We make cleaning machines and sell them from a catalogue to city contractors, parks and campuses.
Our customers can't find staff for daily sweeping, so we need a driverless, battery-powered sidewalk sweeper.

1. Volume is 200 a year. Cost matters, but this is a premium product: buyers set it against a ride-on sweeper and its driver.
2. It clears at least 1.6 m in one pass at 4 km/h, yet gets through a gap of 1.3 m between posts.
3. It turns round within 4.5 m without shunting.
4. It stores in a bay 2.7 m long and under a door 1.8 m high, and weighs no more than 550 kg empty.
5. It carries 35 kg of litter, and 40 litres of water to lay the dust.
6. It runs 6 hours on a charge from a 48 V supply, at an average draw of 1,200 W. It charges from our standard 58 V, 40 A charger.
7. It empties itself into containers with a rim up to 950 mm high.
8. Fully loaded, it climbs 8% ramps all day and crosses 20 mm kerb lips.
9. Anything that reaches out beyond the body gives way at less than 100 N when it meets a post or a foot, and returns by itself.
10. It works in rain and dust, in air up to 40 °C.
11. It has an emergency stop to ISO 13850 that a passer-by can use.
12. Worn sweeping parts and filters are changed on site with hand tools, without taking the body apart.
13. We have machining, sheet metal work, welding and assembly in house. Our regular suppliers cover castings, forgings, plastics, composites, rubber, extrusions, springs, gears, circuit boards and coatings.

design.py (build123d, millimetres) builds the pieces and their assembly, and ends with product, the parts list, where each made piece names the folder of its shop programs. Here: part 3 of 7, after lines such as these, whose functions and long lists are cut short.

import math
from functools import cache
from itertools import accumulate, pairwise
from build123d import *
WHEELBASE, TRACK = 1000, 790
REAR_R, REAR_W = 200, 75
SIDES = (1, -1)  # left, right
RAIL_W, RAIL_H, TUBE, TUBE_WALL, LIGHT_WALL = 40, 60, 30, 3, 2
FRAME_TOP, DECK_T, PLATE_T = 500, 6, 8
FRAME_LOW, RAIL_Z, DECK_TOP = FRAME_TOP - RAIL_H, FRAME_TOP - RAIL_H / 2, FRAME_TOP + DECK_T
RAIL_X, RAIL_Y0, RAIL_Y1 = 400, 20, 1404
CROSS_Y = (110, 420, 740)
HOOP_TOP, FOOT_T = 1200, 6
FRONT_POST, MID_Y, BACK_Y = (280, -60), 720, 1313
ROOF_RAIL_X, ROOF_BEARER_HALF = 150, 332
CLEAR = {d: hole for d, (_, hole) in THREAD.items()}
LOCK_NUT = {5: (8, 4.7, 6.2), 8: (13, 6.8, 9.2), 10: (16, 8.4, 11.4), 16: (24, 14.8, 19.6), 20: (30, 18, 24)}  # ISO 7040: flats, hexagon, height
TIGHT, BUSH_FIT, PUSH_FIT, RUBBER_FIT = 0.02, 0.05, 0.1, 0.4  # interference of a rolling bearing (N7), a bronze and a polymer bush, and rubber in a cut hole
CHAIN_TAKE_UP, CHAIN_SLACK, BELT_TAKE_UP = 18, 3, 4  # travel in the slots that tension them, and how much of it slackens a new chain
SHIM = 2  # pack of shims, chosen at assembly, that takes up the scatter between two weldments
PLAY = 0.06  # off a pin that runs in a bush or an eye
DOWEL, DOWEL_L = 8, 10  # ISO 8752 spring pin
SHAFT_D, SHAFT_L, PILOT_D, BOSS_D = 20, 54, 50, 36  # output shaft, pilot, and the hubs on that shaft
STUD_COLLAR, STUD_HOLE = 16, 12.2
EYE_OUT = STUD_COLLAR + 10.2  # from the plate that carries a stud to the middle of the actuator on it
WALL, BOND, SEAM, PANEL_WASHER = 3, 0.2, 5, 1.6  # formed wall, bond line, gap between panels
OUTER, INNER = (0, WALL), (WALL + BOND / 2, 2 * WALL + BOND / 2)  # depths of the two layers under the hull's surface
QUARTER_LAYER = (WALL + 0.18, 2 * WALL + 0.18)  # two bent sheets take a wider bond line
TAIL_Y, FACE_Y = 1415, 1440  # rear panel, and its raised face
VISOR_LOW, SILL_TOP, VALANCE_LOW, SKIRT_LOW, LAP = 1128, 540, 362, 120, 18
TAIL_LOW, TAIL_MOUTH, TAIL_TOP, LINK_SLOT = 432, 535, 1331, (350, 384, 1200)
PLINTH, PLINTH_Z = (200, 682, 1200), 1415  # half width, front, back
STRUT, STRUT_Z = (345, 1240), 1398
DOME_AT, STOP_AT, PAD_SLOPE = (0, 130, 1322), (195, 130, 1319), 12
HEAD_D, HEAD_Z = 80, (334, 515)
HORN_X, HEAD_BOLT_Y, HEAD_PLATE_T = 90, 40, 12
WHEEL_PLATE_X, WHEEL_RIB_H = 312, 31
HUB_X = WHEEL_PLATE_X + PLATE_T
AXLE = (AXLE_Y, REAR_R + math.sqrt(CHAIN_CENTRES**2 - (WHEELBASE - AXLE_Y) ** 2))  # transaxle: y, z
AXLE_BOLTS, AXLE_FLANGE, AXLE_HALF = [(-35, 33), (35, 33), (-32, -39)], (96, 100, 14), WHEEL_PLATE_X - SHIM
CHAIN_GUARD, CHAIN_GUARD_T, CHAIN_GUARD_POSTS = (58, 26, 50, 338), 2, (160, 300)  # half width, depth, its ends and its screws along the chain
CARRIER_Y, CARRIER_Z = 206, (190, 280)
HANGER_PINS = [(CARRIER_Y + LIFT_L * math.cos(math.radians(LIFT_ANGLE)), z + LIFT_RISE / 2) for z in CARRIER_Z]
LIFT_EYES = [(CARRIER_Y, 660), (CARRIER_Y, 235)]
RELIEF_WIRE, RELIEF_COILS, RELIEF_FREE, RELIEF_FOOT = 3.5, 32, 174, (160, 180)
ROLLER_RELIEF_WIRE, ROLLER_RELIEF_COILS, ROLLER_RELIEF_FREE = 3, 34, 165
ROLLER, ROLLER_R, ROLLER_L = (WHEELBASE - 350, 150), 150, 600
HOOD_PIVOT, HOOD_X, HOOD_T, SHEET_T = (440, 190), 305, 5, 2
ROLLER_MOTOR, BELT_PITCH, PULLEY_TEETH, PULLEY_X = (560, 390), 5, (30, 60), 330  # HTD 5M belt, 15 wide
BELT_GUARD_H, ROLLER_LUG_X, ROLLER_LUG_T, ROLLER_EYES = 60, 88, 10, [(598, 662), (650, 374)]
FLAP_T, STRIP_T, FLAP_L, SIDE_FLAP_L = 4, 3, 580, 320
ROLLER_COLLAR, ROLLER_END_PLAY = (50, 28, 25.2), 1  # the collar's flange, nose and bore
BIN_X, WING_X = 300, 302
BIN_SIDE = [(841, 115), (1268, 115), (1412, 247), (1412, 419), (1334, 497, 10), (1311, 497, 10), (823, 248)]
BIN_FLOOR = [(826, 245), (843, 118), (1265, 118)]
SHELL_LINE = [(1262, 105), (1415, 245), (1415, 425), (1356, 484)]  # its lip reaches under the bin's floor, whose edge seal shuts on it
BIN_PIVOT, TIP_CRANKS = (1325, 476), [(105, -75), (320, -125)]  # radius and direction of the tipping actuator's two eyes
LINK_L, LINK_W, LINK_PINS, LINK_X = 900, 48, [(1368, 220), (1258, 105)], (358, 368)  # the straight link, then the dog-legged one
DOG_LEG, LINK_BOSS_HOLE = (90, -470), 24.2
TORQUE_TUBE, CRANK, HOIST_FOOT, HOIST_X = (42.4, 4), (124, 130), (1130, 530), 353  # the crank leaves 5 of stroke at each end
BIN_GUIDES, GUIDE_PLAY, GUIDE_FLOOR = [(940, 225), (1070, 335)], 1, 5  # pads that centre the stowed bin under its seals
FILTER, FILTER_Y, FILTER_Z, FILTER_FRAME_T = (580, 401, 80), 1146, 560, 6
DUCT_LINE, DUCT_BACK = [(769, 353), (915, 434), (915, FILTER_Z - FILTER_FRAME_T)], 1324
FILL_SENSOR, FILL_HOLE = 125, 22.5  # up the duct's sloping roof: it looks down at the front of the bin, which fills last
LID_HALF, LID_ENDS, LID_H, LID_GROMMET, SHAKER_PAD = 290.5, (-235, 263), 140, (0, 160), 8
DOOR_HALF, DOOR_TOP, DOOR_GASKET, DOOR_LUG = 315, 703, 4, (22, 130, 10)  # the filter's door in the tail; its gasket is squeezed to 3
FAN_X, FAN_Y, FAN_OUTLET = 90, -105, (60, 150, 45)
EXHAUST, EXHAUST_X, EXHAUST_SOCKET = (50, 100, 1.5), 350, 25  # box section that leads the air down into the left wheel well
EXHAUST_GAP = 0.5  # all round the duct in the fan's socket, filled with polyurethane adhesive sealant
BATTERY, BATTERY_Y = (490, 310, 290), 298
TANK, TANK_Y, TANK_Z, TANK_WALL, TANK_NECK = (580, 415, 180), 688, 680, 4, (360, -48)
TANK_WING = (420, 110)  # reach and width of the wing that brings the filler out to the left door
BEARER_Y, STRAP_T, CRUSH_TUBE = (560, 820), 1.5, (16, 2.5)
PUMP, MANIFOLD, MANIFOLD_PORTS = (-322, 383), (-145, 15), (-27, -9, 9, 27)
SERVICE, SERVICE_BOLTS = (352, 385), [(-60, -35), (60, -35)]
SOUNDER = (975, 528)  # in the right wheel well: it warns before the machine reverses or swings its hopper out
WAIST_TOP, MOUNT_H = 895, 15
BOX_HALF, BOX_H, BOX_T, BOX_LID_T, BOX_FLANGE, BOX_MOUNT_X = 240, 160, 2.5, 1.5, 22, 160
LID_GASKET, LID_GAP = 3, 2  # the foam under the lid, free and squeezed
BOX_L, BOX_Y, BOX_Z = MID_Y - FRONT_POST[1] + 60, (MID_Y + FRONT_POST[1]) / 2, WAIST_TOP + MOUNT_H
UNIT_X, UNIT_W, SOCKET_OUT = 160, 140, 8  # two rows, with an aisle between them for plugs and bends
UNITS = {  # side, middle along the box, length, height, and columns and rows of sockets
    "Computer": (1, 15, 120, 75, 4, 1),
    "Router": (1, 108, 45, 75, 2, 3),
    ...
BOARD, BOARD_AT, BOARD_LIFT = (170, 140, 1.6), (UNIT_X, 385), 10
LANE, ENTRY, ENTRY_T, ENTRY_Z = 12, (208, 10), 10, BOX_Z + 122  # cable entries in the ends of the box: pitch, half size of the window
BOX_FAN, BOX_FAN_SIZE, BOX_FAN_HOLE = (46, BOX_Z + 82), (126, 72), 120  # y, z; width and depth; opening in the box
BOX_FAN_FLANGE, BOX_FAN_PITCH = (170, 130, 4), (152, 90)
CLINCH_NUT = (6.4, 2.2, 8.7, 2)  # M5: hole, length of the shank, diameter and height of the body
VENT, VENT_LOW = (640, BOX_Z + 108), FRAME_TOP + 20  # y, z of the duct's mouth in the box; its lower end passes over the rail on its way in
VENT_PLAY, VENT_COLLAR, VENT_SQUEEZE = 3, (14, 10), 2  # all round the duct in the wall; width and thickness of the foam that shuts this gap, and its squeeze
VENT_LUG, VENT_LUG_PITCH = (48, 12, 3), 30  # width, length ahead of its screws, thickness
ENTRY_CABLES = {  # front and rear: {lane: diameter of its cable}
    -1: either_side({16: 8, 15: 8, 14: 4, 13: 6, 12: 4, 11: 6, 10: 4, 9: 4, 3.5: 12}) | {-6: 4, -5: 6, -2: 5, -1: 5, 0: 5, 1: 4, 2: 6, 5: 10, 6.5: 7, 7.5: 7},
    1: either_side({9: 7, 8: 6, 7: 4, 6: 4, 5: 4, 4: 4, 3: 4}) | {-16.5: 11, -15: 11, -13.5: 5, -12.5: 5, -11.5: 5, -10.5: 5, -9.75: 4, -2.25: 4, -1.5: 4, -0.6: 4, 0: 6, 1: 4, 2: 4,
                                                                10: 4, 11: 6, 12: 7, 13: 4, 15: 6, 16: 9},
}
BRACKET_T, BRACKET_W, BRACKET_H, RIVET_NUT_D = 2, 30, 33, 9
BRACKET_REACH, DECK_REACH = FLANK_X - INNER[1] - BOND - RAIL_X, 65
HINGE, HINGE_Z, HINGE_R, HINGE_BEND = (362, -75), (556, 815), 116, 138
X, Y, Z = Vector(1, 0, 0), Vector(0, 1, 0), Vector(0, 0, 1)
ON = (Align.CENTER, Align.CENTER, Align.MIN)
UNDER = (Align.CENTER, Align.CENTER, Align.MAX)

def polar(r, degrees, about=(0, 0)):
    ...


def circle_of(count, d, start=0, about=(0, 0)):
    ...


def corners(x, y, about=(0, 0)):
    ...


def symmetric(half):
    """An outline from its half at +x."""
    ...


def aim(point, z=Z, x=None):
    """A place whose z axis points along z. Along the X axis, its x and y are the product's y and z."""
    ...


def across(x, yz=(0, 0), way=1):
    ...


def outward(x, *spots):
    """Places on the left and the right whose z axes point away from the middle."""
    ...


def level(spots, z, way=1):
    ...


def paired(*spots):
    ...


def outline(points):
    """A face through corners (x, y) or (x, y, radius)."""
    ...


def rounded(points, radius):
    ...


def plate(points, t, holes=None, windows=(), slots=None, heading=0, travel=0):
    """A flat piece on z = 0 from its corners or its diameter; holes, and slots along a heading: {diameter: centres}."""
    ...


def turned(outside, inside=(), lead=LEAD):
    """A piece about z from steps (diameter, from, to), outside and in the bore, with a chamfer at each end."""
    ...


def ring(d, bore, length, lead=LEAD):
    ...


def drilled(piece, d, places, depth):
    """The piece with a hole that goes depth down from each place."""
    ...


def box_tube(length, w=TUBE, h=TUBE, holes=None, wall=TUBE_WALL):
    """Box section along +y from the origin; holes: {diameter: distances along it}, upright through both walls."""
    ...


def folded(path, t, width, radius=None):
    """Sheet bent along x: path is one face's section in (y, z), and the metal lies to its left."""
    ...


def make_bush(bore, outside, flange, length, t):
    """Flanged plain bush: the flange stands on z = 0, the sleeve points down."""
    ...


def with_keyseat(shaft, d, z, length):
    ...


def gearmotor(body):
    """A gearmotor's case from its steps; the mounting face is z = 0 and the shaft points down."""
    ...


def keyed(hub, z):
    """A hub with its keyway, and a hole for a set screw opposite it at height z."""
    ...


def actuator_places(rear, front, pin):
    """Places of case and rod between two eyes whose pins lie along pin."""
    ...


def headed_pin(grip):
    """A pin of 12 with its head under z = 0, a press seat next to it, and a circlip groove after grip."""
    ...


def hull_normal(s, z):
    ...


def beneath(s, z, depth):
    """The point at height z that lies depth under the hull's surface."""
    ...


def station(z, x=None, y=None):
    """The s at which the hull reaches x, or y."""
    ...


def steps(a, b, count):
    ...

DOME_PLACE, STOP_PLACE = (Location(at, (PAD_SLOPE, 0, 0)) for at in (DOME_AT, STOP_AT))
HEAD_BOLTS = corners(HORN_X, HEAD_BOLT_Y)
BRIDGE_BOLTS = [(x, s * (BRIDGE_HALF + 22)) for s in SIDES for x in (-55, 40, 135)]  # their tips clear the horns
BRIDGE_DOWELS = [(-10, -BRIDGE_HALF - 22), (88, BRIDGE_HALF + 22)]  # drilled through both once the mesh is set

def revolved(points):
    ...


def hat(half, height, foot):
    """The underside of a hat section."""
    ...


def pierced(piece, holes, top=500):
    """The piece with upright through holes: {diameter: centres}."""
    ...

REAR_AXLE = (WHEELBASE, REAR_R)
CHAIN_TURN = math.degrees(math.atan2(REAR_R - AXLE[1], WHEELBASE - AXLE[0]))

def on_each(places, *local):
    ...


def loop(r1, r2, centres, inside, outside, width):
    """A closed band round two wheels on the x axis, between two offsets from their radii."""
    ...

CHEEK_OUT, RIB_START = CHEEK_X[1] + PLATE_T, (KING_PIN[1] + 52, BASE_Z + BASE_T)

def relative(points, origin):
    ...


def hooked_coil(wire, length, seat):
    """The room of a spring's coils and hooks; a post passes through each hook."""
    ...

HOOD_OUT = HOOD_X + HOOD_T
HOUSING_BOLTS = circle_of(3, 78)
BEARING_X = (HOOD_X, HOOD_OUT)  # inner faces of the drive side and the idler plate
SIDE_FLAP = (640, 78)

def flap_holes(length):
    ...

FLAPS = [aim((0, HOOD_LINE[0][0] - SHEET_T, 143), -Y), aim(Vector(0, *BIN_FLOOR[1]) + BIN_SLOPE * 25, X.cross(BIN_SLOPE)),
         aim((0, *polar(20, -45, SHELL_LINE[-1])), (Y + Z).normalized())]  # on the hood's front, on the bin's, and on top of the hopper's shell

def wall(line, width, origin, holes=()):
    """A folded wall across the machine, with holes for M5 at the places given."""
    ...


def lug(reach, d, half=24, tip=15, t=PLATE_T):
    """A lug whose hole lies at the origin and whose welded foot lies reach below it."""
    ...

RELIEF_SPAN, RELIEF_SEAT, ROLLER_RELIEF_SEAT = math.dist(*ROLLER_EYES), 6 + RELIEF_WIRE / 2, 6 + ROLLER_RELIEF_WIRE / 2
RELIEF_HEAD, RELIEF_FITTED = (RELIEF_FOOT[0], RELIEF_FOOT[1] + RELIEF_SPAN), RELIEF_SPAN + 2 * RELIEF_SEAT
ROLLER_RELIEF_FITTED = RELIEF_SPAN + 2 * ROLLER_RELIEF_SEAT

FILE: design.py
@cache
def make_relief_spring():
    return hooked_coil(RELIEF_WIRE, RELIEF_FITTED, RELIEF_SEAT)


@cache
def make_roller_relief_spring():
    return hooked_coil(ROLLER_RELIEF_WIRE, ROLLER_RELIEF_FITTED, ROLLER_RELIEF_SEAT)


@cache
def make_hood_bush():
    """Its bore is reamed to H8 after it is pressed in."""
    gap = HOOD_X - CHEEK_OUT - SHIM - 0.2
    return turned([(24, -gap, 0), (16 + BUSH_FIT, 0, HOOD_T + 1)], [(12, -gap, HOOD_T + 1)], 0.3)


@cache
def make_shoulder_screw(d, shoulder):
    """ISO 7379; the shoulder stands on z = 0."""
    with BuildPart() as screw:
        add(turned([(d - 2, -1.3 * d, 0), (d - 0.04, 0, shoulder), (1.5 * d, shoulder, shoulder + 0.7 * d)]))
        with BuildSketch(Plane.XY.offset(shoulder + 0.7 * d)):
            RegularPolygon(d / 4, 6, major_radius=False)
        extrude(amount=-0.4 * d, mode=Mode.SUBTRACT)
    return screw.part


@cache
def make_pivot_jam_nut():
    return plate(circle_of(6, LOCK_NUT[10][0] / math.cos(math.radians(30))), 5, {10: [(0, 0)]})


@cache
def make_roller_housing():
    return pierced(turned([(56, 0, HOOD_T), (94, HOOD_T, HOOD_T + 6), (58, HOOD_T + 6, 22)], [(47 - TIGHT, 0, 19), (40, 19, 22)]), {CLEAR[5]: HOUSING_BOLTS})


ROLLER_KEY = (SHAFT_D, PULLEY_X + 16, 25)
DRIVE_PIN = aim((0, 24, ROLLER_L / 2 - 8), Y)


@cache
def make_roller_shaft():
    drive, idler = (x + 5 for x in BEARING_X)
    shaft = turned([(SHAFT_D - 0.03, -idler - 16, -idler), (25, -idler, drive), (SHAFT_D + 0.01, drive, PULLEY_X + 34)])  # 20 f7 slides out of the loose bearing; 20 k6 in the fixed one
    return drilled(with_keyseat(shaft, *ROLLER_KEY), 8, [DRIVE_PIN], 48)


@cache
def make_roller_core():
    half = ROLLER_L / 2
    with BuildPart() as core:
        add(turned([(130, -half, half)], [(25.3, -half, 30 - half), (120, 30 - half, half - 30), (25.3, half - 30, half)], 1))
        with Locations((0, 0, half)):
            Box(8.3, 52, 24.2, mode=Mode.SUBTRACT)  # drive insert: two slots for the pin
    return core.part


@cache
def make_roller_collar():
    """Keeps the brush on its drive pin, and string out of the loose bearing, on whose inner ring its nose bears."""
    flange, nose, bore = ROLLER_COLLAR
    length = HOOD_OUT + HOOD_T - ROLLER_L / 2 - ROLLER_END_PLAY
    return turned([(nose, 0, length / 2), (flange, length / 2, length)], [(bore, 0, length)], 0.3)


@cache
def make_roller_bristles():
    """Twelve rows of tufts on a sleeve"""
    with BuildPart() as rows:
        with BuildSketch():
            Circle(67)
            with PolarLocations(0, 12):
                Polygon((60, -3), (ROLLER_R, -9), (ROLLER_R, 9), (60, 3), align=None)
            Circle(ROLLER_R - 0.1, mode=Mode.INTERSECT)
            Circle(65, mode=Mode.SUBTRACT)
        extrude(amount=ROLLER_L / 2 - 2, both=True)
    return rows.part


@cache
def make_roller_motor():
    return gearmotor([(80, 16, 75), (84, 75, 225), (66, 225, 245)])


PULLEY_R = [n * BELT_PITCH / 2 / math.pi - 0.57 for n in PULLEY_TEETH]


@cache
def make_pulley(k):
    d = 2 * PULLEY_R[k]
    with BuildPart() as pulley:
        add(turned([(d + 6, 0, 1.5), (d, 1.5, 18.5), (d + 6, 18.5, 20), (BOSS_D, 20, 32)], [(SHAFT_D + 0.02, 0, 32)]))
        with BuildSketch(Plane.XY.offset(1.5)):
            with PolarLocations(PULLEY_R[k] - 0.5, PULLEY_TEETH[k]):
                Circle(1.6)
        extrude(amount=17, mode=Mode.SUBTRACT)
    return keyed(pulley.part, 25)


@cache
def make_belt():
    return loop(*PULLEY_R, math.dist(ROLLER, ROLLER_MOTOR), 0, 1.75, 15)


def flap(length, drop):
    return plate(symmetric([(length / 2, -drop), (length / 2, 14)]), FLAP_T, {CLEAR[5]: flap_holes(length)})


def clamp_strip(length):
    return plate(rounded(corners(length / 2, 10), 3), STRIP_T, {CLEAR[5]: flap_holes(length)})


@cache
def make_cross_flap():
    return flap(FLAP_L, 135)


@cache
def make_top_flap():
    """Bends against the dust housing's back wall, so that the fan draws from the roller."""
    return flap(FLAP_L, 66.5)


@cache
def make_cross_strip():
    return clamp_strip(FLAP_L)


@cache
def make_side_flap():
    return flap(SIDE_FLAP_L, SIDE_FLAP[1] - 5)


@cache
def make_side_strip():
    return clamp_strip(SIDE_FLAP_L)


# ---------------------------------------------------------------- hopper
WING_OUT = WING_X + PLATE_T
TIP_EYES = [polar(r, a, BIN_PIVOT) for r, a in TIP_CRANKS]
TIP_STUDS = outward(WING_OUT, *TIP_EYES)
TIP_ACTUATORS = [actuator_places(*[(s * (WING_OUT + EYE_OUT), *eye) for eye in TIP_EYES], -X) for s in SIDES]
LINK_TOPS = [(y, z + LINK_L) for y, z in LINK_PINS]
CRANK_EYE = polar(*CRANK, LINK_TOPS[1])
HOISTS = [actuator_places((s * HOIST_X, *HOIST_FOOT), (s * HOIST_X, *CRANK_EYE), X) for s in SIDES]
CLEVIS_X = (2 * HOIST_X - LINK_X[1] - PLATE_T, LINK_X[1])
CLEVIS_GRIP, BIN_GRIP = CLEVIS_X[1] + PLATE_T - CLEVIS_X[0] + 0.3, WING_OUT - BIN_X + SHEET_T + 6.3
PIVOT_LUG_X, PIVOT_LUG_T = RAIL_X - TUBE / 2 + 3, 12
PIVOT_BOLTS = circle_of(2, 40, 90)


@cache
def make_bin_side():
    return plate(relative(BIN_SIDE, BIN_PIVOT), SHEET_T, {14: [(0, 0)]})


@cache
def make_bin_floor():
    return wall(BIN_FLOOR, 2 * (BIN_X - SHEET_T), BIN_PIVOT, on_each(FLAPS[1:2], *level(flap_holes(FLAP_L), 0)))


@cache
def make_bin_boss():
    """Carries the pivot's bush, and runs on behind the actuator's stud to the floor."""
    (reach, turn), floor = TIP_CRANKS[1], BIN_FLOOR[1][1] + 2 * SHEET_T - BIN_PIVOT[1]
    stud, foot = polar(reach, turn), floor / math.tan(math.radians(turn))
    edge = [(*polar(24, turn + 135), 14), (*polar(24, turn - 135), 14), polar(40, turn - 90, stud), (foot - 24, floor, 4), (foot + 24, floor, 4), polar(40, turn + 90, stud)]
    return plate(edge, 6, {14: [(0, 0)]})


@cache
def make_bin_pad():
    return plate(56, WING_OUT - BIN_X, {STUD_HOLE: [(0, 0)]})


GUIDE_H = WHEEL_PLATE_X - BIN_X - GUIDE_PLAY


@cache
def make_bin_guide():
    """Its cone leads the bin in."""
    return revolved([(CLEAR[6] / 2, 0), (30, 0), (30, 4), (16, GUIDE_H), (6.5, GUIDE_H), (6.5, GUIDE_FLOOR), (CLEAR[6] / 2, GUIDE_FLOOR)])


@cache
def make_bin_pin():
    return headed_pin(BIN_GRIP)


@cache
def make_hopper_shell():
    return wall(SHELL_LINE, 2 * WING_X, BIN_PIVOT, on_each(FLAPS[2:], *level(flap_holes(FLAP_L), 0)))


@cache
def make_hopper_wing():
    edge = [(1303, 502, 18), (1346, 502, 10), (1420, 428, 6), (1420, 242, 6), (1262, 70, 22), (1222, 104, 22), (1303, 270, 60)]
    return plate(relative(edge, BIN_PIVOT), PLATE_T, {12: [(0, 0)], STUD_HOLE: relative(TIP_EYES[:1], BIN_PIVOT), LINK_BOSS_HOLE: relative(LINK_PINS, BIN_PIVOT)})


def link_boss(k):
    """Welded into the wing; it takes a link's sleeve and its M10 bolt."""
    end = LINK_X[k] - 1.8 - WING_OUT
    return turned([(24, -6, 0), (34, 0, end)], [(14, -6, end - 34), (10, end - 34, end - 10), (20, end - 10, end)])


@cache
def make_short_boss():
    return link_boss(0)


@cache
def make_long_boss():
    return link_boss(1)


def at_links(offset, ends, way=1):
    """Places at one end of all four links, offset outward from their inner faces."""
    return [across(s * (x + offset), end, s * way) for s in SIDES for x, end in zip(LINK_X, ends)]


@cache
def make_link_sleeve():
    return turned([(20 - PLAY, -11.8, PLATE_T + 0.3), (30, PLATE_T + 0.3, PLATE_T + 4)], [(CLEAR[10], -11.8, PLATE_T + 4)])


def bar(points, width, holes):
    """A flat link with round ends along a line of points."""
    with BuildPart() as link:
        with BuildSketch():
            for a, b, w in zip(points, points[1:], width):
                SlotCenterPoint(((a[0] + b[0]) / 2, (a[1] + b[1]) / 2), b, w)
            Circle(32)  # round the torque tube
        extrude(amount=PLATE_T)
    return pierced(link.part, holes)


@cache
def make_straight_link():
    ends = [(0, 0), (0, -LINK_L)]
    return bar(ends, [LINK_W - 6], {23: ends})


@cache
def make_bent_link():
    ends = [(0, 0), (0, -LINK_L)]
    return bar([polar(*CRANK), ends[0], DOG_LEG, ends[1]], [40, LINK_W + 6, LINK_W], {23: ends, 12: [polar(*CRANK)]})


@cache
def make_hoist_crank():
    return bar([polar(*CRANK), (0, 0)], [40], {TORQUE_TUBE[0] + 0.2: [(0, 0)], 12: [polar(*CRANK)]})


def torque_tube(k):
    d, t = TORQUE_TUBE
    return ring(d, d - 2 * t, 2 * LINK_X[k], 0)


@cache
def make_guide_tube():
    return torque_tube(0)

@cache
def make_hoist_tube():
    return torque_tube(1)


def tube_bush(k):
    """The two bores of a torque tube are reamed to H8 in line after the bushes are pressed in."""
    end = PIVOT_LUG_X - SHIM - LINK_X[k] - 0.3
    return turned([(23.04, 0, PLATE_T), (32, PLATE_T, end)], [(20, 0, end)], 0.3)


@cache
def make_guide_bush():
    return tube_bush(0)


@cache
def make_hoist_bush():
    return tube_bush(1)


@cache
def make_pivot_pin():
    return pierced(turned([(54, -5, 0), (20 - PLAY, 0, PIVOT_LUG_X + PIVOT_LUG_T - LINK_X[0])], lead=1), {CLEAR[6]: PIVOT_BOLTS})


@cache
def make_clevis_pin():
    return headed_pin(CLEVIS_GRIP)


# ---------------------------------------------------------------- dust housing, filter and fan
FILTER_AT = Pos(0, FILTER_Y, FILTER_Z)
LID_BOLTS = paired((LID_HALF + 14, -190), (LID_HALF + 14, 190))
CLAMP_BOLTS = [(0, FILTER[1] / 2 + 21)]
FAN_BOLTS, SHAKER_BOLTS = circle_of(4, 150, 45), circle_of(2, 60, 90)
LID_AT, FAN_AT = FILTER_AT * Rot(0, 0, 90), FILTER_AT * Location((FAN_X, FAN_Y, LID_H + SHEET_T), -90)
DOOR_AT, DOOR_LUG_AT, LUG_BOLTS = aim((0, TAIL_Y - WALL, FILTER_Z), Y, -X), paired((LID_HALF + SHEET_T + DOOR_LUG[0] / 2, LID_H / 2)), [(0, -50), (0, 50)]
DOOR_BOLTS = [(x, z + up) for x, z in DOOR_LUG_AT for _, up in LUG_BOLTS]
EXHAUST_BEND = Vector(EXHAUST_X, *tuple((FAN_AT * Pos(*FAN_OUTLET)).position)[1:])
EXHAUST_RUN = EXHAUST_X - FAN_X - FAN_OUTLET[1] + EXHAUST_SOCKET
MOUTH = [(BIN_SIDE[-1][0], BIN_SIDE[-1][1] + 9), (BIN_SIDE[-2][0], BIN_SIDE[-2][1] + 9)]  # the housing's lower edge over the bin


@cache
def make_duct_side():
    top, (y, z) = DUCT_LINE[-1][1], DUCT_LINE[0]
    edge = [(y + 3, z - 8), (MOUTH[0][0] - 7, MOUTH[0][1]), *MOUTH, (DUCT_BACK + 4, MOUTH[1][1] + 4), (DUCT_BACK + 4, top), (DUCT_LINE[1][0] - 6, top), (DUCT_LINE[1][0] - 6, DUCT_LINE[1][1] + 3), (y, z + 8)]
    return plate(relative(edge, DUCT_LINE[-1]), SHEET_T)


@cache
def make_duct_front():
    front = folded(relative(DUCT_LINE, DUCT_LINE[-1]), SHEET_T, 2 * (BIN_X - SHEET_T))
    return drilled(front, FILL_HOLE, [Pos(0, *DUCT_LINE[-1]).inverse() * FILL_AT], SHEET_T)


@cache
def make_duct_back():
    return plate(symmetric([(BIN_X - SHEET_T, MOUTH[1][1] + 6 - DUCT_LINE[-1][1]), (BIN_X - SHEET_T, 0)]), SHEET_T)


MOUTH_WAY, DUCT_WAY = ((Vector(0, *line[1]) - Vector(0, *line[0])).normalized() for line in (MOUTH, DUCT_LINE))
FILL_AT = aim(Vector(0, *DUCT_LINE[0]) + DUCT_WAY * FILL_SENSOR, DUCT_WAY.cross(X))


@cache
def make_edge_seal(length):
    """An edge profile along z that grips a wall of the housing; its bulb of 9.5 is squeezed by 1 to 1.5."""
    return plate(symmetric([(1, 0), (1, 8), (2.5, 8), (2.5, 0), (4, -1.5), (4, -9.5, 3.5)]), length)


FILTER_WINDOW = rounded(symmetric([(FILTER[0] / 2 - 14, 14 - FILTER[1] / 2), (FILTER[0] / 2 - 14, DUCT_BACK - 4 - FILTER_Y)]), 10)


@cache
def make_filter_frame():
    front, back = DUCT_LINE[-1][0] - 15 - FILTER_Y, LID_ENDS[1]
    edge = symmetric([(HUB_X - 2, front, 5), (HUB_X - 2, back - 66), (LINK_SLOT[0] - 1, back - 56), (LINK_SLOT[0] - 1, back, 5)])
    return plate(edge, FILTER_FRAME_T, {6: [*LID_BOLTS, *CLAMP_BOLTS, *relative(bracket_holes(TAIL_BRACKETS[:2]), (0, FILTER_Y))]}, [FILTER_WINDOW])


@cache
def make_filter():
    w, length, high = FILTER
    with BuildPart() as panel:
        Box(w, length, high, align=ON)
        chamfer(panel.edges().filter_by(Axis.X), 3)
        with BuildSketch(Plane.XY, Plane.XY.offset(high)):
            with GridLocations(28, 0, 20, 1):
                Rectangle(14, length - 30)  # pleats
        extrude(amount=25, both=True, mode=Mode.SUBTRACT)
    return panel.part


@cache
def make_filter_clamp():
    """Its front foot slides under a keeper; with the thumb screw out, it draws the filter out through the door."""
    clamp = folded(hat(FILTER[1] / 2 + 0.3, FILTER[2], 30), SHEET_T, 140)
    return pierced(clamp, {CLEAR[6]: CLAMP_BOLTS, 80: [(0, s * 125) for s in SIDES]})


@cache
def make_thumb_screw():
    return turned([(6, -8, 0), (12, 0, 10), (24, 10, 15)])


@cache
def make_shaker_pad():
    return plate(rounded(corners(32, 40), 5), SHAKER_PAD, {5: SHAKER_BOLTS})


@cache
def make_shaker():
    with BuildPart() as shaker:
        add(plate(rounded(corners(30, 38), 5), 4, {CLEAR[5]: SHAKER_BOLTS}))
        add(across(0, (0, 22)) * turned([(40, -55, 55)], lead=3))
    return shaker.part


@cache
def make_filter_lid():
    lid = Pos(sum(LID_ENDS) / 2, 0) * folded(hat(LID_HALF, LID_H, 24), SHEET_T, LID_ENDS[1] - LID_ENDS[0])
    return pierced(lid, {CLEAR[6]: [*((y, x) for x, y in LID_BOLTS), *spread([(FAN_Y, -FAN_X)], FAN_BOLTS)], 110: [(FAN_Y, -FAN_X)], 12: [LID_GROMMET]})


@cache
def make_lid_lug():
    return plate(corners(DOOR_LUG[0] / 2, DOOR_LUG[1] / 2), DOOR_LUG[2], {6: LUG_BOLTS})


@cache
def make_filter_door():
    return plate(rounded(symmetric([(DOOR_HALF, TAIL_MOUTH - FILTER_Z), (DOOR_HALF, DOOR_TOP - FILTER_Z)]), 6), WALL, {CLEAR[6]: DOOR_BOLTS})


@cache
def make_door_gasket():
    edge, window = (symmetric([(x, low), (x, high)]) for x, low, high in ((DOOR_HALF - 1, -10, DOOR_TOP - FILTER_Z), (LID_HALF - 8, 6, LID_H - 10)))
    return plate(rounded(edge, 6), DOOR_GASKET, {CLEAR[6]: DOOR_BOLTS}, [rounded(window, 6)])


def mitred_duct(run):
    """Box section along z, up to its mitre through the origin."""
    w, h, t = EXHAUST
    with BuildPart() as tube:
        add(Pos(0, 0, -run) * plate(corners(w / 2, h / 2), run + w, windows=[corners(w / 2 - t, h / 2 - t)]))
        split(bisect_by=Plane((0, 0, 0), z_dir=Z - X), keep=Keep.BOTTOM)
    return tube.part


@cache
def make_exhaust_duct():
    return mitred_duct(EXHAUST_RUN)


@cache
def make_lid_end():
    return plate(symmetric([(LID_HALF, 0), (LID_HALF, LID_H, SHEET_T + 0.5)]), SHEET_T)


@cache
def make_fan():
    w, h, t = EXHAUST
    with BuildPart() as fan:
        add(turned([(230, 0, 85), (110, 85, 150)], lead=4))
        with Locations(aim(FAN_OUTLET, Y, Z)):
            Box(w + 8, h + 8, FAN_OUTLET[1], align=UNDER)
            Box(w - 2 * t, h - 2 * t, FAN_OUTLET[1] - 4, align=UNDER, mode=Mode.SUBTRACT)  # outlet
            Box(w + 2 * EXHAUST_GAP, h + 2 * EXHAUST_GAP, EXHAUST_SOCKET, align=UNDER, mode=Mode.SUBTRACT)
        add(turned([(110, 0, 14), (200, 14, 75)], lead=0), mode=Mode.SUBTRACT)  # inlet and scroll
    return drilled(fan.part, 6, level(FAN_BOLTS, 0, -1), 11)


# ---------------------------------------------------------------- panel brackets
def bracket_place(z, depth, x=None, y=None, pad_z=24):
    """Where a bracket's corner lies on a frame face at height z, with its pad on a panel; its y points outward."""
    s = station(z + pad_z, x, y)
    p, n = beneath(s, z + pad_z, depth + BOND), hull_normal(s, z + pad_z)
    out = Vector(n.X, n.Y).normalized()
    lean = n.Z / out.dot(n) if z > SILL_TOP else 0
    return aim(p + (out * lean - Z) * pad_z, Z, out.cross(Z))


def bracket_holes(places, reach=BRACKET_REACH):
    return [tuple((at * Pos(0, -reach)).position)[:2] for at in places]


def bracket(reach, lean=0.0):
    """A foot with one screw, and a pad that is bonded to a panel; lean: degrees that the pad leans in."""
    tip = polar(BRACKET_H, 90 + lean)
    return pierced(folded([(-reach - 12, 0), (0, 0), tip], BRACKET_T, BRACKET_W), {CLEAR[6]: [(0, -reach)]})


DECK_BRACKETS = [bracket_place(DECK_TOP, INNER[1], s * x, y) for s in SIDES for x, y in ((215, None), (1, 40), (1, 340))]
SILL_BRACKETS = [bracket_place(FRAME_TOP, INNER[1], s, y) for s in SIDES for y in (900, 1210)]
TAIL_BRACKETS = [*level(paired((LINK_SLOT[0] - 16, TAIL_Y - WALL - BOND / 2)), FILTER_Z), *level(paired((ROOF_RAIL_X, FACE_Y - WALL - BOND / 2)), HOOP_TOP + TUBE)]
EAVE_BRACKETS = [bracket_place(HOOP_TOP, depth, s, y) for s in SIDES for y, depth in ((MID_Y, 2 * WALL), (BACK_Y, QUARTER_LAYER[1] - BOND / 2))]
VISOR_BRACKETS = [bracket_place(HOOP_TOP - TUBE - BRACKET_T, INNER[1] + 0.15, x=s * 165) for s in SIDES]
VISOR_REACH = (FRONT_POST[1] - VISOR_BRACKETS[0].position.Y) / -Plane(VISOR_BRACKETS[0]).y_dir.Y


@cache
def make_panel_bracket():
    return bracket(BRACKET_REACH)


@cache
def make_deck_bracket():
    return bracket(DECK_REACH)


@cache
def make_eave_bracket():
    return bracket(BRACKET_REACH, 4.7)


@cache
def make_visor_bracket():
    return bracket(VISOR_REACH, 8.3)


# ---------------------------------------------------------------- chassis
ALONG_X, RISING = Rot(0, 0, -90), Rot(90, 0, 0)  # turn a tube from y to x, and to z
RAIL_IN = RAIL_X - RAIL_W / 2
FEET = paired((RAIL_X, MID_Y), (RAIL_X, BACK_Y))
FOOT_BOLTS = [(0, -36), (0, 36)]
BATTERY_BOLTS = corners(BATTERY[0] / 2 + 18, 70)
PUMP_BOLTS, MANIFOLD_BOLTS = [(0, -65), (0, 65)], [(0, -42), (0, 42)]


def spread(centres, spots):
    return [(x + u, y + v) for x, y in centres for u, v in spots]


def tube_holes(piece, d, spots, z=TUBE / 2, way=1):
    """Holes in one wall of a tube: the top one, or the bottom one with way = -1."""
    return drilled(piece, d, level(spots, way * z, way), TUBE_WALL + 1)


@cache
def make_rail():
    rail = box_tube(RAIL_Y1 - RAIL_Y0, RAIL_W, RAIL_H, {CRUSH_TUBE[0]: [y - RAIL_Y0 for _, y in spread(FEET[:2], FOOT_BOLTS)]})
    return tube_holes(rail, RIVET_NUT_D, [(0, y - RAIL_Y0) for _, y in bracket_holes(SILL_BRACKETS[:2])], RAIL_H / 2)


@cache
def make_rail_cap():
    return plate(rounded(corners(RAIL_W / 2 - 2, RAIL_H / 2 - 2), 2), PLATE_T, {6: [(0, 0)]})


@cache
def make_cross_member():
    """Its vents also clear the tips of the steering bridge's screws."""
    return tube_holes(box_tube(2 * RAIL_IN, RAIL_W, RAIL_H), 12, beam_holes(BRIDGE_BOLTS[:3], RAIL_IN, CROSS_Y[0]), RAIL_H / 2)


HORN_Y = -170


@cache
def make_horn():
    return box_tube(CROSS_Y[0] - RAIL_W / 2 - HORN_Y, RAIL_W, RAIL_H, {CRUSH_TUBE[0]: [s * HEAD_BOLT_Y - HORN_Y for s in SIDES]})


@cache
def make_crush_tube():
    """Keeps a through bolt from crushing the box section."""
    return ring(CRUSH_TUBE[0], CRUSH_TUBE[0] - 2 * CRUSH_TUBE[1], RAIL_H, 0)


@cache
def make_outrigger():
    return box_tube(RAIL_IN - HUB_X, RAIL_W, RAIL_H, {4.5: [HOIST_X - HUB_X - 3]})  # with a vent


CABLE_WELL = (225, 40)  # opening in the deck for the brush cables and hoses


@cache
def make_deck():
    edge = symmetric([(190, -205, 100), (330, -160, 60), (RAIL_X + 8, -40, 60), (RAIL_X + 8, 460, 5)])
    holes = {HEAD_D + 4: [(0, 0)], 80: paired(CABLE_WELL), DOWEL: BRIDGE_DOWELS, CLEAR[10]: [*HEAD_BOLTS, *spread(paired(FRONT_POST), FOOT_BOLTS)], CLEAR[8]: spread([(0, BATTERY_Y)], BATTERY_BOLTS),
             6: [*BRIDGE_BOLTS, *((SERVICE[0] + y, SERVICE[1] - x) for x, y in SERVICE_BOLTS), *bracket_holes(DECK_BRACKETS, DECK_REACH), *spread([PUMP], PUMP_BOLTS), *spread([MANIFOLD], MANIFOLD_BOLTS)]}
    windows = [rounded(corners(37, 62, at), 6) for at in paired((CHEEK_OUT + 39, CARRIER_Y + 26))]
    return plate(edge, DECK_T, holes, [*windows, rounded(corners(205, 105, (0, 275)), 30)])


@cache
def make_wheel_plate():
    front, back, shelf, (ay, az) = CROSS_Y[2] + RAIL_W / 2, HOIST_FOOT[0] + 26, FILTER_Z - FILTER_FRAME_T, AXLE
    edge = [(front, FRAME_LOW + 4), (front + 50, FRAME_LOW + 4, 10), (WHEELBASE - 55, REAR_R - 55, 40), (WHEELBASE + 75, REAR_R - 55, 30), (back, 420, 10), (back, 520, 10),
            (back - 100, shelf), (ay + 62, shelf), (ay + 62, az + 64, 14), (front + 12, az + 64, 8), (front + 12, az + 14), (ay - 20, az + 14, 4), (ay - 20, az + 28, 9),
            (ay + 14, az + 28, 13), (ay + 14, az - 13, 13), (front, az - 13)]
    slots = {CLEAR[8]: relative(spread([polar(CHAIN_SLACK - CHAIN_TAKE_UP / 2, CHAIN_TURN, AXLE)], AXLE_BOLTS), REAR_AXLE)}
    holes = {35.2: [REAR_AXLE], 140: [(WHEELBASE + 15, 450)], 6: [*BIN_GUIDES, SOUNDER], 5: [polar(along, CHAIN_TURN, AXLE) for along in CHAIN_GUARD_POSTS]}
    return plate(relative(edge, REAR_AXLE), PLATE_T, {d: relative(spots, REAR_AXLE) for d, spots in holes.items()}, slots=slots, heading=CHAIN_TURN, travel=CHAIN_TAKE_UP)


OUTRIGGER_FRONT = HOIST_FOOT[0] - RAIL_W / 2
RIB_LINE = [(WHEELBASE + 70, REAR_R - 20), (OUTRIGGER_FRONT, FRAME_LOW - 10), (OUTRIGGER_FRONT, FRAME_TOP - 8)]  # the wheel rib's rear face: y, z


@cache
def make_wheel_rib():
    """Between chain and tyre, it leads the wheel's bending moment up into the outrigger, on whose front wall its head is welded."""
    return folded(relative(RIB_LINE, REAR_AXLE), PLATE_T, WHEEL_RIB_H)


@cache
def make_hanger():
    y, (py, pz), front = CROSS_Y[1], HOOD_PIVOT, HANGER_PINS[0][0] - 24
    edge = [(y - 17, FRAME_LOW), (y + 17, FRAME_LOW), (y + 17, pz + 50), (py + 20, pz + 10, 15), (py + 14, pz - 20, 12), (py - 20, pz - 20, 12), (front, 225, 20), (front, 350, 30)]
    return plate(relative(edge, HOOD_PIVOT), PLATE_T, {10: [(0, 0)], 12: relative(HANGER_PINS, HOOD_PIVOT)})


@cache
def make_lift_lug():
    return lug(LIFT_EYES[0][1] - DECK_TOP, STUD_HOLE, 18)


@cache
def make_roller_lug():
    reach, top = ROLLER_EYES[0][0] - BEARER_Y[0] - TUBE / 2, TANK_Z - ROLLER_EYES[0][1] - 3
    return plate([(-reach, top), (-reach, top - 24), (-10, -15, 10), (15, -15, 12), (15, top, 12)], ROLLER_LUG_T, {STUD_HOLE: [(0, 0)]})


@cache
def make_hoist_lug():
    return lug(HOIST_FOOT[1] - FRAME_TOP, 12, 17, 16)


BEAM_HALF, STRAP_X = RAIL_X + TUBE / 2, TANK[0] / 2 + 20
VENT_BOLTS = [(s * VENT_LUG_PITCH / 2 - EXHAUST_X, BEARER_Y[0]) for s in SIDES]


@cache
def make_tank_bearer():
    """Both ends are drilled for the vent's lug, so that a bearer fits either place, either way round."""
    return tube_holes(box_tube(2 * BEAM_HALF), RIVET_NUT_D, [(0, BEAM_HALF + x) for x, _ in paired((STRAP_X, 0), *VENT_BOLTS)])


@cache
def make_bearer_leg():
    return box_tube(TANK_Z - TUBE - FRAME_TOP, holes={4.5: [40]})  # with a vent


# ---------------------------------------------------------------- upper frame
FRONT_HALF = FRONT_POST[0] + TUBE / 2
WINDOW_BOLTS = paired((55, FRONT_POST[1]))
BOX_BOLTS = paired((BOX_MOUNT_X, FRONT_POST[1]), (BOX_MOUNT_X, MID_Y))


def beam_holes(spots, half, y):
    """Points of the product as a cross beam has them."""
    return [(y - py, px + half) for px, py in spots]


@cache
def make_post_foot():
    return plate(rounded(corners(RAIL_W / 2, 52), 5), FOOT_T, {CLEAR[10]: FOOT_BOLTS, 9: [(0, 0)]})


@cache
def make_front_post():
    return box_tube(HOOP_TOP - TUBE - DECK_TOP - FOOT_T, wall=LIGHT_WALL)


@cache
def make_side_post():
    return box_tube(HOOP_TOP - TUBE - FRAME_TOP - FOOT_T)


@cache
def make_front_beam():
    beam = tube_holes(box_tube(2 * FRONT_HALF, wall=LIGHT_WALL), RIVET_NUT_D, beam_holes(WINDOW_BOLTS, FRONT_HALF, FRONT_POST[1]))
    return tube_holes(beam, RIVET_NUT_D, beam_holes(bracket_holes(VISOR_BRACKETS, VISOR_REACH), FRONT_HALF, FRONT_POST[1]), way=-1)


@cache
def make_middle_beam():
    return tube_holes(box_tube(2 * BEAM_HALF, wall=LIGHT_WALL), RIVET_NUT_D, beam_holes(bracket_holes(EAVE_BRACKETS[::2]), BEAM_HALF, MID_Y))


@cache
def make_back_beam():
    return tube_holes(box_tube(2 * BEAM_HALF), RIVET_NUT_D, beam_holes(bracket_holes(EAVE_BRACKETS[1::2]), BEAM_HALF, BACK_Y))


def waist_tube(half):
    return tube_holes(box_tube(2 * half, wall=LIGHT_WALL), RIVET_NUT_D, [(0, half + x) for x, _ in BOX_BOLTS[::2]])


@cache
def make_front_waist():
    return waist_tube(FRONT_HALF - TUBE)


@cache
def make_middle_waist():
    return waist_tube(BEAM_HALF - TUBE)


ROOF_RAIL_Y = FRONT_POST[1] - TUBE / 2


@cache
def make_roof_rail():
    return tube_holes(box_tube(TAIL_Y - ROOF_RAIL_Y, wall=LIGHT_WALL), RIVET_NUT_D, [(0, bracket_holes(TAIL_BRACKETS)[2][1] - ROOF_RAIL_Y)])


TANK_BOLTS = paired(*[(STRAP_X, y) for y in BEARER_Y])
FRAME_NUTS = [*level(TANK_BOLTS, TANK_Z, -1), *on_each([*SILL_BRACKETS, *TAIL_BRACKETS[2:], *EAVE_BRACKETS], aim((0, -BRACKET_REACH, 0), -Z)),
              *on_each(VISOR_BRACKETS, Pos(0, -VISOR_REACH, BRACKET_T)), *level(WINDOW_BOLTS, HOOP_TOP, -1), *level(BOX_BOLTS, WAIST_TOP, -1)]
MAST_PLATE_T = 6
MAST_PLATE_Z = PLINTH_Z - WALL - MAST_PLATE_T


@cache
def make_roof_post():
    length = MAST_PLATE_Z - HOOP_TOP - TUBE
    return drilled(plate(18, length), 6, [Pos(0, 0, length)], 15)


RAIL_TOP = HOOP_TOP + TUBE
SEAT_CORNER = (-21, -WALL - 0.1)
ROOF_BEARER_Y = (STOP_PLACE * Pos(0, *SEAT_CORNER)).position.Y - TUBE / 2


@cache
def make_roof_bearer():
    return box_tube(2 * ROOF_BEARER_HALF, wall=LIGHT_WALL)


@cache
def make_roof_seat():
    """Rises from the bearer; the nut of the stop button or the antenna clamps the roof on it."""
    return pierced(folded([(18, SEAT_CORNER[1]), SEAT_CORNER, polar(75, -90 - PAD_SLOPE, SEAT_CORNER)], WALL, 34), {22.5: [(0, 0)]}, 10)


@cache
def make_strut_prop():
    """Two of them lead a strut's load down to the bearer, and the camera's lead passes between them."""
    foot, high = ROOF_BEARER_HALF - STRUT[0] + 8, STRUT_Z - WALL - 6 - RAIL_TOP - TUBE_WALL
    return plate([(foot - 40, 0), (foot, 0), (12, high), (-12, high)], 6)


@cache
def make_pivot_lug():
    reach = LINK_TOPS[0][0] - BACK_Y - TUBE / 2
    return plate([(-reach, -55), (22, -30, 12), (22, 30, 12), (-reach, 42)], PIVOT_LUG_T, {20: [(0, 0)], 6: PIVOT_BOLTS})


# ---------------------------------------------------------------- battery, water and electronics
@cache
def make_battery():
    w, length, high = BATTERY
    with BuildPart() as pack:
        add(plate(rounded(corners(w / 2, length / 2), 10), high))
        add(plate(rounded(corners(w / 2 + 32, 90), 6), 4, {CLEAR[8]: BATTERY_BOLTS}))
        with Locations((-30, -120, high), (30, -120, high)):
            Cylinder(12, 14, align=ON)  # terminals
    return pack.part


SERVICE_AT = Location((*SERVICE, DECK_TOP), -90)
SERVICE_HOLES = [aim((s * 30, 0, 115), Y) for s in SIDES]
SERVICE_UNITS = on_each([SERVICE_AT], *SERVICE_HOLES)


@cache
def make_service_plate():
    """Behind the left door, with the main switch and the charging socket."""
    return pierced(drilled(folded([(-50, 0), (0, 0), (0, 150)], WALL, 140), 22.3, SERVICE_HOLES, WALL), {CLEAR[6]: SERVICE_BOLTS})


@cache
def make_isolator():
    return panel_unit([(24, 0), (24, 4), (13, 6), (13, 16), (0, 16)], 45)


@cache
def make_isolator_key():
    with BuildPart() as key:
        Cylinder(8, 10, align=ON)
        add(Pos(0, 0, 10) * plate(rounded(corners(4, 24), 3), 18))
    return key.part


@cache
def make_charge_socket():
    return panel_unit([(18, 0), (18, 4), (15, 4), (15, 22, 3), (0, 22)], 35)


TANK_AT, TANK_OUTLET, TANK_LEVEL = Pos(0, TANK_Y, TANK_Z), aim((-250, -TANK[1] / 2, 32), -Y), aim((-60, TANK[1] / 2, 50), Y)


def tank_body(depth):
    """The tank's form, depth under its surface, with a filler neck and stiffening beads."""
    w, length, high = (size - 2 * depth for size in TANK)
    edge, tip = rounded(corners(w / 2, length / 2), 24 - depth), TANK_WING[0] - depth
    back, front = (TANK_NECK[1] + s * (TANK_WING[1] / 2 - depth) for s in SIDES)
    with BuildPart() as body:
        with BuildSketch(Plane.XY.offset(depth)):
            add(outline([*edge[:2], (w / 2, front, 10 + depth), (tip, front, 24 - depth), (tip, back, 24 - depth), (w / 2, back, 10 + depth), *edge[2:]]))
        extrude(amount=high)
        fillet(body.edges().filter_by(Plane.XY), 18 - depth)
        with Locations(*[aim((x, 0, z), Y) for x in (-130, 0, 130) for z in (-22, TANK[2] + 22)]):
            Cylinder(30 + depth, TANK[1], mode=Mode.SUBTRACT)
        for x in (-210, 210):  # keels that sit between the bearers
            with BuildPart(mode=Mode.PRIVATE) as keel:
                Box(70 - 2 * depth, BEARER_Y[1] - BEARER_Y[0] - TUBE - 0.4 - 2 * depth, 30, align=ON)
                fillet(keel.edges(), 5.5 - depth)
            add(Pos(x, sum(BEARER_Y) / 2 - TANK_Y, depth - 11) * keel.part)
            fillet(body.edges(Select.NEW), 1.5 + depth)
        add(Pos(*TANK_NECK, TANK[2] - 20) * revolved([(0, 0), (36, 0), (36, 20 - depth), (30 - depth, 20 - depth, 4 + depth), (30 - depth, 45 - depth, 6 - depth), (0, 45 - depth)]))
    return body.part


@cache
def make_tank():
    with BuildPart() as tank:
        add(tank_body(0))
        add(tank_body(TANK_WALL), mode=Mode.SUBTRACT)
    return drilled(drilled(tank.part, 44, [Pos(*TANK_NECK, TANK[2] + 25)], 6), 12, [TANK_OUTLET, TANK_LEVEL], 6)


@cache
def make_tank_cap():
    return revolved([(1, 3), (1, 0), (28.5, 0), (28.5, -18), (33, -18), (33, 3, 2)])


TANK_BUNG = [(13.6, -8, -TANK_WALL - 0.5), (12.5, -TANK_WALL - 0.5, 0)]


@cache
def make_tank_outlet():
    """Its bead springs out behind the tank's wall."""
    return turned([*TANK_BUNG, (18, 0, 14)], [(8, -8, 14)])


@cache
def make_level_sensor():
    return turned([*TANK_BUNG, (22, 0, 13)])


@cache
def make_sounder():
    return turned([(6, -PLATE_T, 0), (44, 0, 30)])


@cache
def make_tank_strap():
    return pierced(folded(hat(TANK[0] / 2, TANK[2], 34), STRAP_T, 25), {CLEAR[6]: [(0, s * STRAP_X) for s in SIDES]})


@cache
def make_pump():
    with BuildPart() as pump:
        add(plate(rounded(corners(30, 75), 6), 4, {CLEAR[6]: PUMP_BOLTS}))
        add(aim((0, 0, 32), Y) * turned([(58, -54, 20), (62, 20, 54)], lead=3))
        with Locations((-14, 37, 56), (14, 37, 56)):
            Cylinder(7, 20, align=ON)  # inlet and outlet
    return pump.part


@cache
def make_manifold():
    return plate(rounded(corners(10, 50), 3), 24, {CLEAR[6]: MANIFOLD_BOLTS})


BOX_FLOOR, BOX_TOP = BOX_Z + BOX_T, BOX_Z + BOX_H
BOARD_HOLES = [(i * (BOARD[0] / 2 - 5), j * (BOARD[1] / 2 - 5)) for i in (-1, 0, 1) for j in (-1, 0, 1)]
BOARD_PLACE = Location((*BOARD_AT, BOX_FLOOR), 90)
BOX_LID_BOLTS = paired(*[(BOX_HALF + 13, y) for y in steps(20 - BOX_L / 2, BOX_L / 2 - 20, 4)])
BOX_AT, BOX_FAN_AT, VENT_AT = Pos(0, BOX_Y, BOX_Z) * ALONG_X, across(BOX_HALF, BOX_FAN), across(-BOX_HALF, VENT, -1)
BOX_FAN_BOLTS, BOX_FAN_SOCKET = corners(BOX_FAN_PITCH[0] / 2, BOX_FAN_PITCH[1] / 2), (0, ENTRY_Z - BOX_FAN[1])
VENT_BEND, VENT_DROP = Vector(-EXHAUST_X, *VENT), VENT[1] - VENT_LOW


def unit_bolts(name):
    return [(s * (UNIT_W / 2 - 15), s * (UNITS[name][2] / 2 - 15)) for s in SIDES]


def unit_sockets(name):
    """The mouths of a unit's sockets, which face the aisle."""
    side, _, length, high, columns, rows = UNITS[name]
    return [(-side * (UNIT_W / 2 + SOCKET_OUT), (length - 6) * ((i + 0.5) / columns - 0.5), 2 + (high - 8) * (j + 0.5) / rows) for j in range(rows) for i in range(columns)]


UNIT_BOLTS = [spot for name, (side, y, *_) in UNITS.items() for spot in spread([(side * UNIT_X, y)], unit_bolts(name))]


@cache
def make_box_tray():
    """A channel with flanges for the lid, and openings in its walls for the fan and the vent; its x runs along the machine."""
    tray = folded([(y, BOX_H - BOX_T - z) for y, z in hat(BOX_HALF, BOX_H - BOX_T, BOX_FLANGE)], BOX_T, BOX_L)
    holes = {CLEAR[6]: BOX_BOLTS, CLEAR[5]: [*UNIT_BOLTS, *spread([(0, BOX_Y)], BOX_LID_BOLTS)], CLEAR[3]: spread([BOARD_AT], [(-y, x) for x, y in BOARD_HOLES])}
    fan, vent = (BOX_AT.inverse() * at for at in (BOX_FAN_AT, VENT_AT))
    with BuildPart() as vented:
        add(pierced(tray, {d: beam_holes(spots, 0, BOX_Y) for d, spots in holes.items()}))
        with BuildSketch(Plane(fan)):
            Circle(BOX_FAN_HOLE / 2)
            with Locations(*BOX_FAN_BOLTS):
                Circle(CLINCH_NUT[0] / 2)
        with BuildSketch(Plane(vent)):
            RectangleRounded(EXHAUST[1] + 2 * VENT_PLAY, EXHAUST[0] + 2 * VENT_PLAY, VENT_PLAY)
        extrude(amount=-BOX_T, mode=Mode.SUBTRACT)
    return vented.part


BOX_ENDS = [aim((0, BOX_Y + s * (BOX_L / 2 - 8), ENTRY_Z), Y * s, X * -s) for s in SIDES]
ENTRY_BOLTS = paired(*[(x, s * (ENTRY[1] + 6)) for x in (ENTRY[0], ENTRY[0] // 3) for s in SIDES])


@cache
def make_box_end():
    edge = symmetric([(BOX_HALF - BOX_T, BOX_FLOOR - ENTRY_Z, BOX_T + 0.5), (BOX_HALF - BOX_T, BOX_TOP - ENTRY_Z)])
    return plate(edge, BOX_T, {CLEAR[5]: ENTRY_BOLTS}, [rounded(corners(*ENTRY), 4)])


@cache
def make_cable_entry(end):
    """A split frame whose slit inserts seal and grip each cable, so that leads pass with their plugs on."""
    holes = {CLEAR[5]: list(ENTRY_BOLTS)}
    for lane, d in ENTRY_CABLES[end].items():
        holes.setdefault(d, []).append((-end * lane * LANE, 0))
    return plate(rounded(corners(ENTRY[0] + 12, ENTRY[1] + 12), 6), ENTRY_T, holes)


@cache
def make_lid_gasket():
    return plate(corners(BOX_HALF + BOX_FLANGE, BOX_L / 2), LID_GASKET, {CLEAR[5]: BOX_LID_BOLTS}, [rounded(corners(BOX_HALF - 4, BOX_L / 2 - 16), 6)])


@cache
def make_box_lid():
    """Its ends are turned down: they stiffen it over the gasket, and shed water."""
    end = BOX_L / 2 + 3
    return pierced(folded([(-end, -14), (-end, 0), (end, 0), (end, -14)], BOX_LID_T, 2 * (BOX_HALF + BOX_FLANGE)), {CLEAR[5]: BOX_LID_BOLTS})


@cache
def make_box_mount():
    return drilled(turned([(6, -10, 0), (24, 0, MOUNT_H)]), 6, [Pos(0, 0, MOUNT_H)], 7)


@cache
def make_clinch_nut():
    hole, shank, d, high = CLINCH_NUT
    return make_bush(5, hole, d, shank, high)

@cache
def make_box_fan():
    """Its gasketed flange stands on z = 0, with a spigot in the wall. The louvred cover snaps off; the mat behind it is left undrawn."""
    (w, depth), (length, high, t) = BOX_FAN_SIZE, BOX_FAN_FLANGE
    bore, rotor, cover = BOX_FAN_HOLE - 4, 12, 50
    with BuildPart() as fan:
        add(plate(rounded(corners(length / 2, high / 2), 5), t, {CLEAR[5]: BOX_FAN_BOLTS}))
        add(plate(rounded(corners(w / 2, w / 2), 6), depth))
        add(turned([(BOX_FAN_HOLE - 0.4, -BOX_T, t)], lead=1))
        Hole(bore / 2, cover)
        with Locations((0, 0, cover)):
            Box(w - 6, w - 6, depth - cover - 8, align=ON, mode=Mode.SUBTRACT)  # room for the mat
        with Locations((0, 0, depth - 4)):
            with GridLocations(0, 12, 1, 9):
                Box(w - 12, 8, 20, rotation=(35, 0, 0), mode=Mode.SUBTRACT)  # louvres that shed drips
        with Locations((0, 0, rotor)):
            Box(6, bore + 2, 4, align=UNDER)  # strut
            Cylinder(25, cover - rotor, align=ON)  # motor
        with Locations((0, 0, (rotor + cover) / 2)):
            with PolarLocations(38, 7):
                Box(34, 30, 1.5, rotation=(50, 0, 0))  # blades
        with Locations(BOX_FAN_SOCKET):
            Box(12, 8, rotor, align=ON)  # keyed socket
    return fan.part


@cache
def make_vent_collar():
    """Closed-cell foam, bonded to the box: it seals round the duct, and lets the box move on its mounts."""
    (w, h, _), (rim, t) = EXHAUST, VENT_COLLAR
    return plate(rounded(corners(h / 2 + rim, w / 2 + rim), 6), t, windows=[rounded(corners(h / 2 - VENT_SQUEEZE, w / 2 - VENT_SQUEEZE), 0.5)])


@cache
def make_vent_pipe():
    return mitred_duct(VENT_DROP)


@cache
def make_vent_lug():
    w, ahead, t = VENT_LUG
    return plate(symmetric([(w / 2, -ahead, 5), (w / 2, VENT[0] - EXHAUST[1] / 2 - BEARER_Y[0])]), t, {CLEAR[6]: paired((VENT_LUG_PITCH / 2, 0))})


@cache
def make_vent_screen():
    """Pushed over the duct's end, which stands on z = 0; the mesh between its ribs is left undrawn."""
    w, h, t = EXHAUST
    with BuildPart() as screen:
        add(Pos(0, 0, -2) * plate(rounded(corners(w / 2 + 2.5, h / 2 + 2.5), 3), 22))
        Box(w - RUBBER_FIT, h - RUBBER_FIT, 20, align=ON, mode=Mode.SUBTRACT)
        with GridLocations(0, (h - t) / 4, 1, 4):
            Box(w - 2 * t, (h - t) / 4 - t, 2, align=UNDER, mode=Mode.SUBTRACT)
    return screen.part


@cache
def make_unit(name):
    """A bought electronic unit: a ribbed case with a keyed socket or a shrouded stud for each cable."""
    _, _, length, high, columns, rows = UNITS[name]
    with BuildPart() as unit:
        add(plate(rounded(corners(UNIT_W / 2, length / 2), 4), high))
        with Locations((0, 0, high)):
            with GridLocations(0, 14, 1, int(length / 14) - 1):
                Box(UNIT_W - 20, 7, 10, mode=Mode.SUBTRACT)
        with Locations(*[(math.copysign(UNIT_W / 2, x), y, z) for x, y, z in unit_sockets(name)]):
            Box(2 * SOCKET_OUT, (length - 6) / columns - 2, min((high - 8) / rows - 3, 22))
    return drilled(unit.part, 5, level(unit_bolts(name), 0, -1), 10)


def unit_place(name):
    side, y, *_ = UNITS[name]
    return [Pos(side * UNIT_X, y, BOX_FLOOR)]


@cache
def make_control_board():
    return plate(corners(BOARD[0] / 2, BOARD[1] / 2), BOARD[2], {3.2: BOARD_HOLES})


@cache
def make_board_spacer():
    return plate(circle_of(6, 6.35), BOARD_LIFT, {3: [(0, 0)]})


# ---------------------------------------------------------------- door hinges and locks
@cache
def make_hinge_lug():
    x, y = FRONT_HALF - HINGE[0], FRONT_POST[1] - HINGE[1]
    return plate([(x, y - 12), (11, -14, 10), (11, 11, 10), (x, y + 12)], PLATE_T, {6: [(0, 0)]})
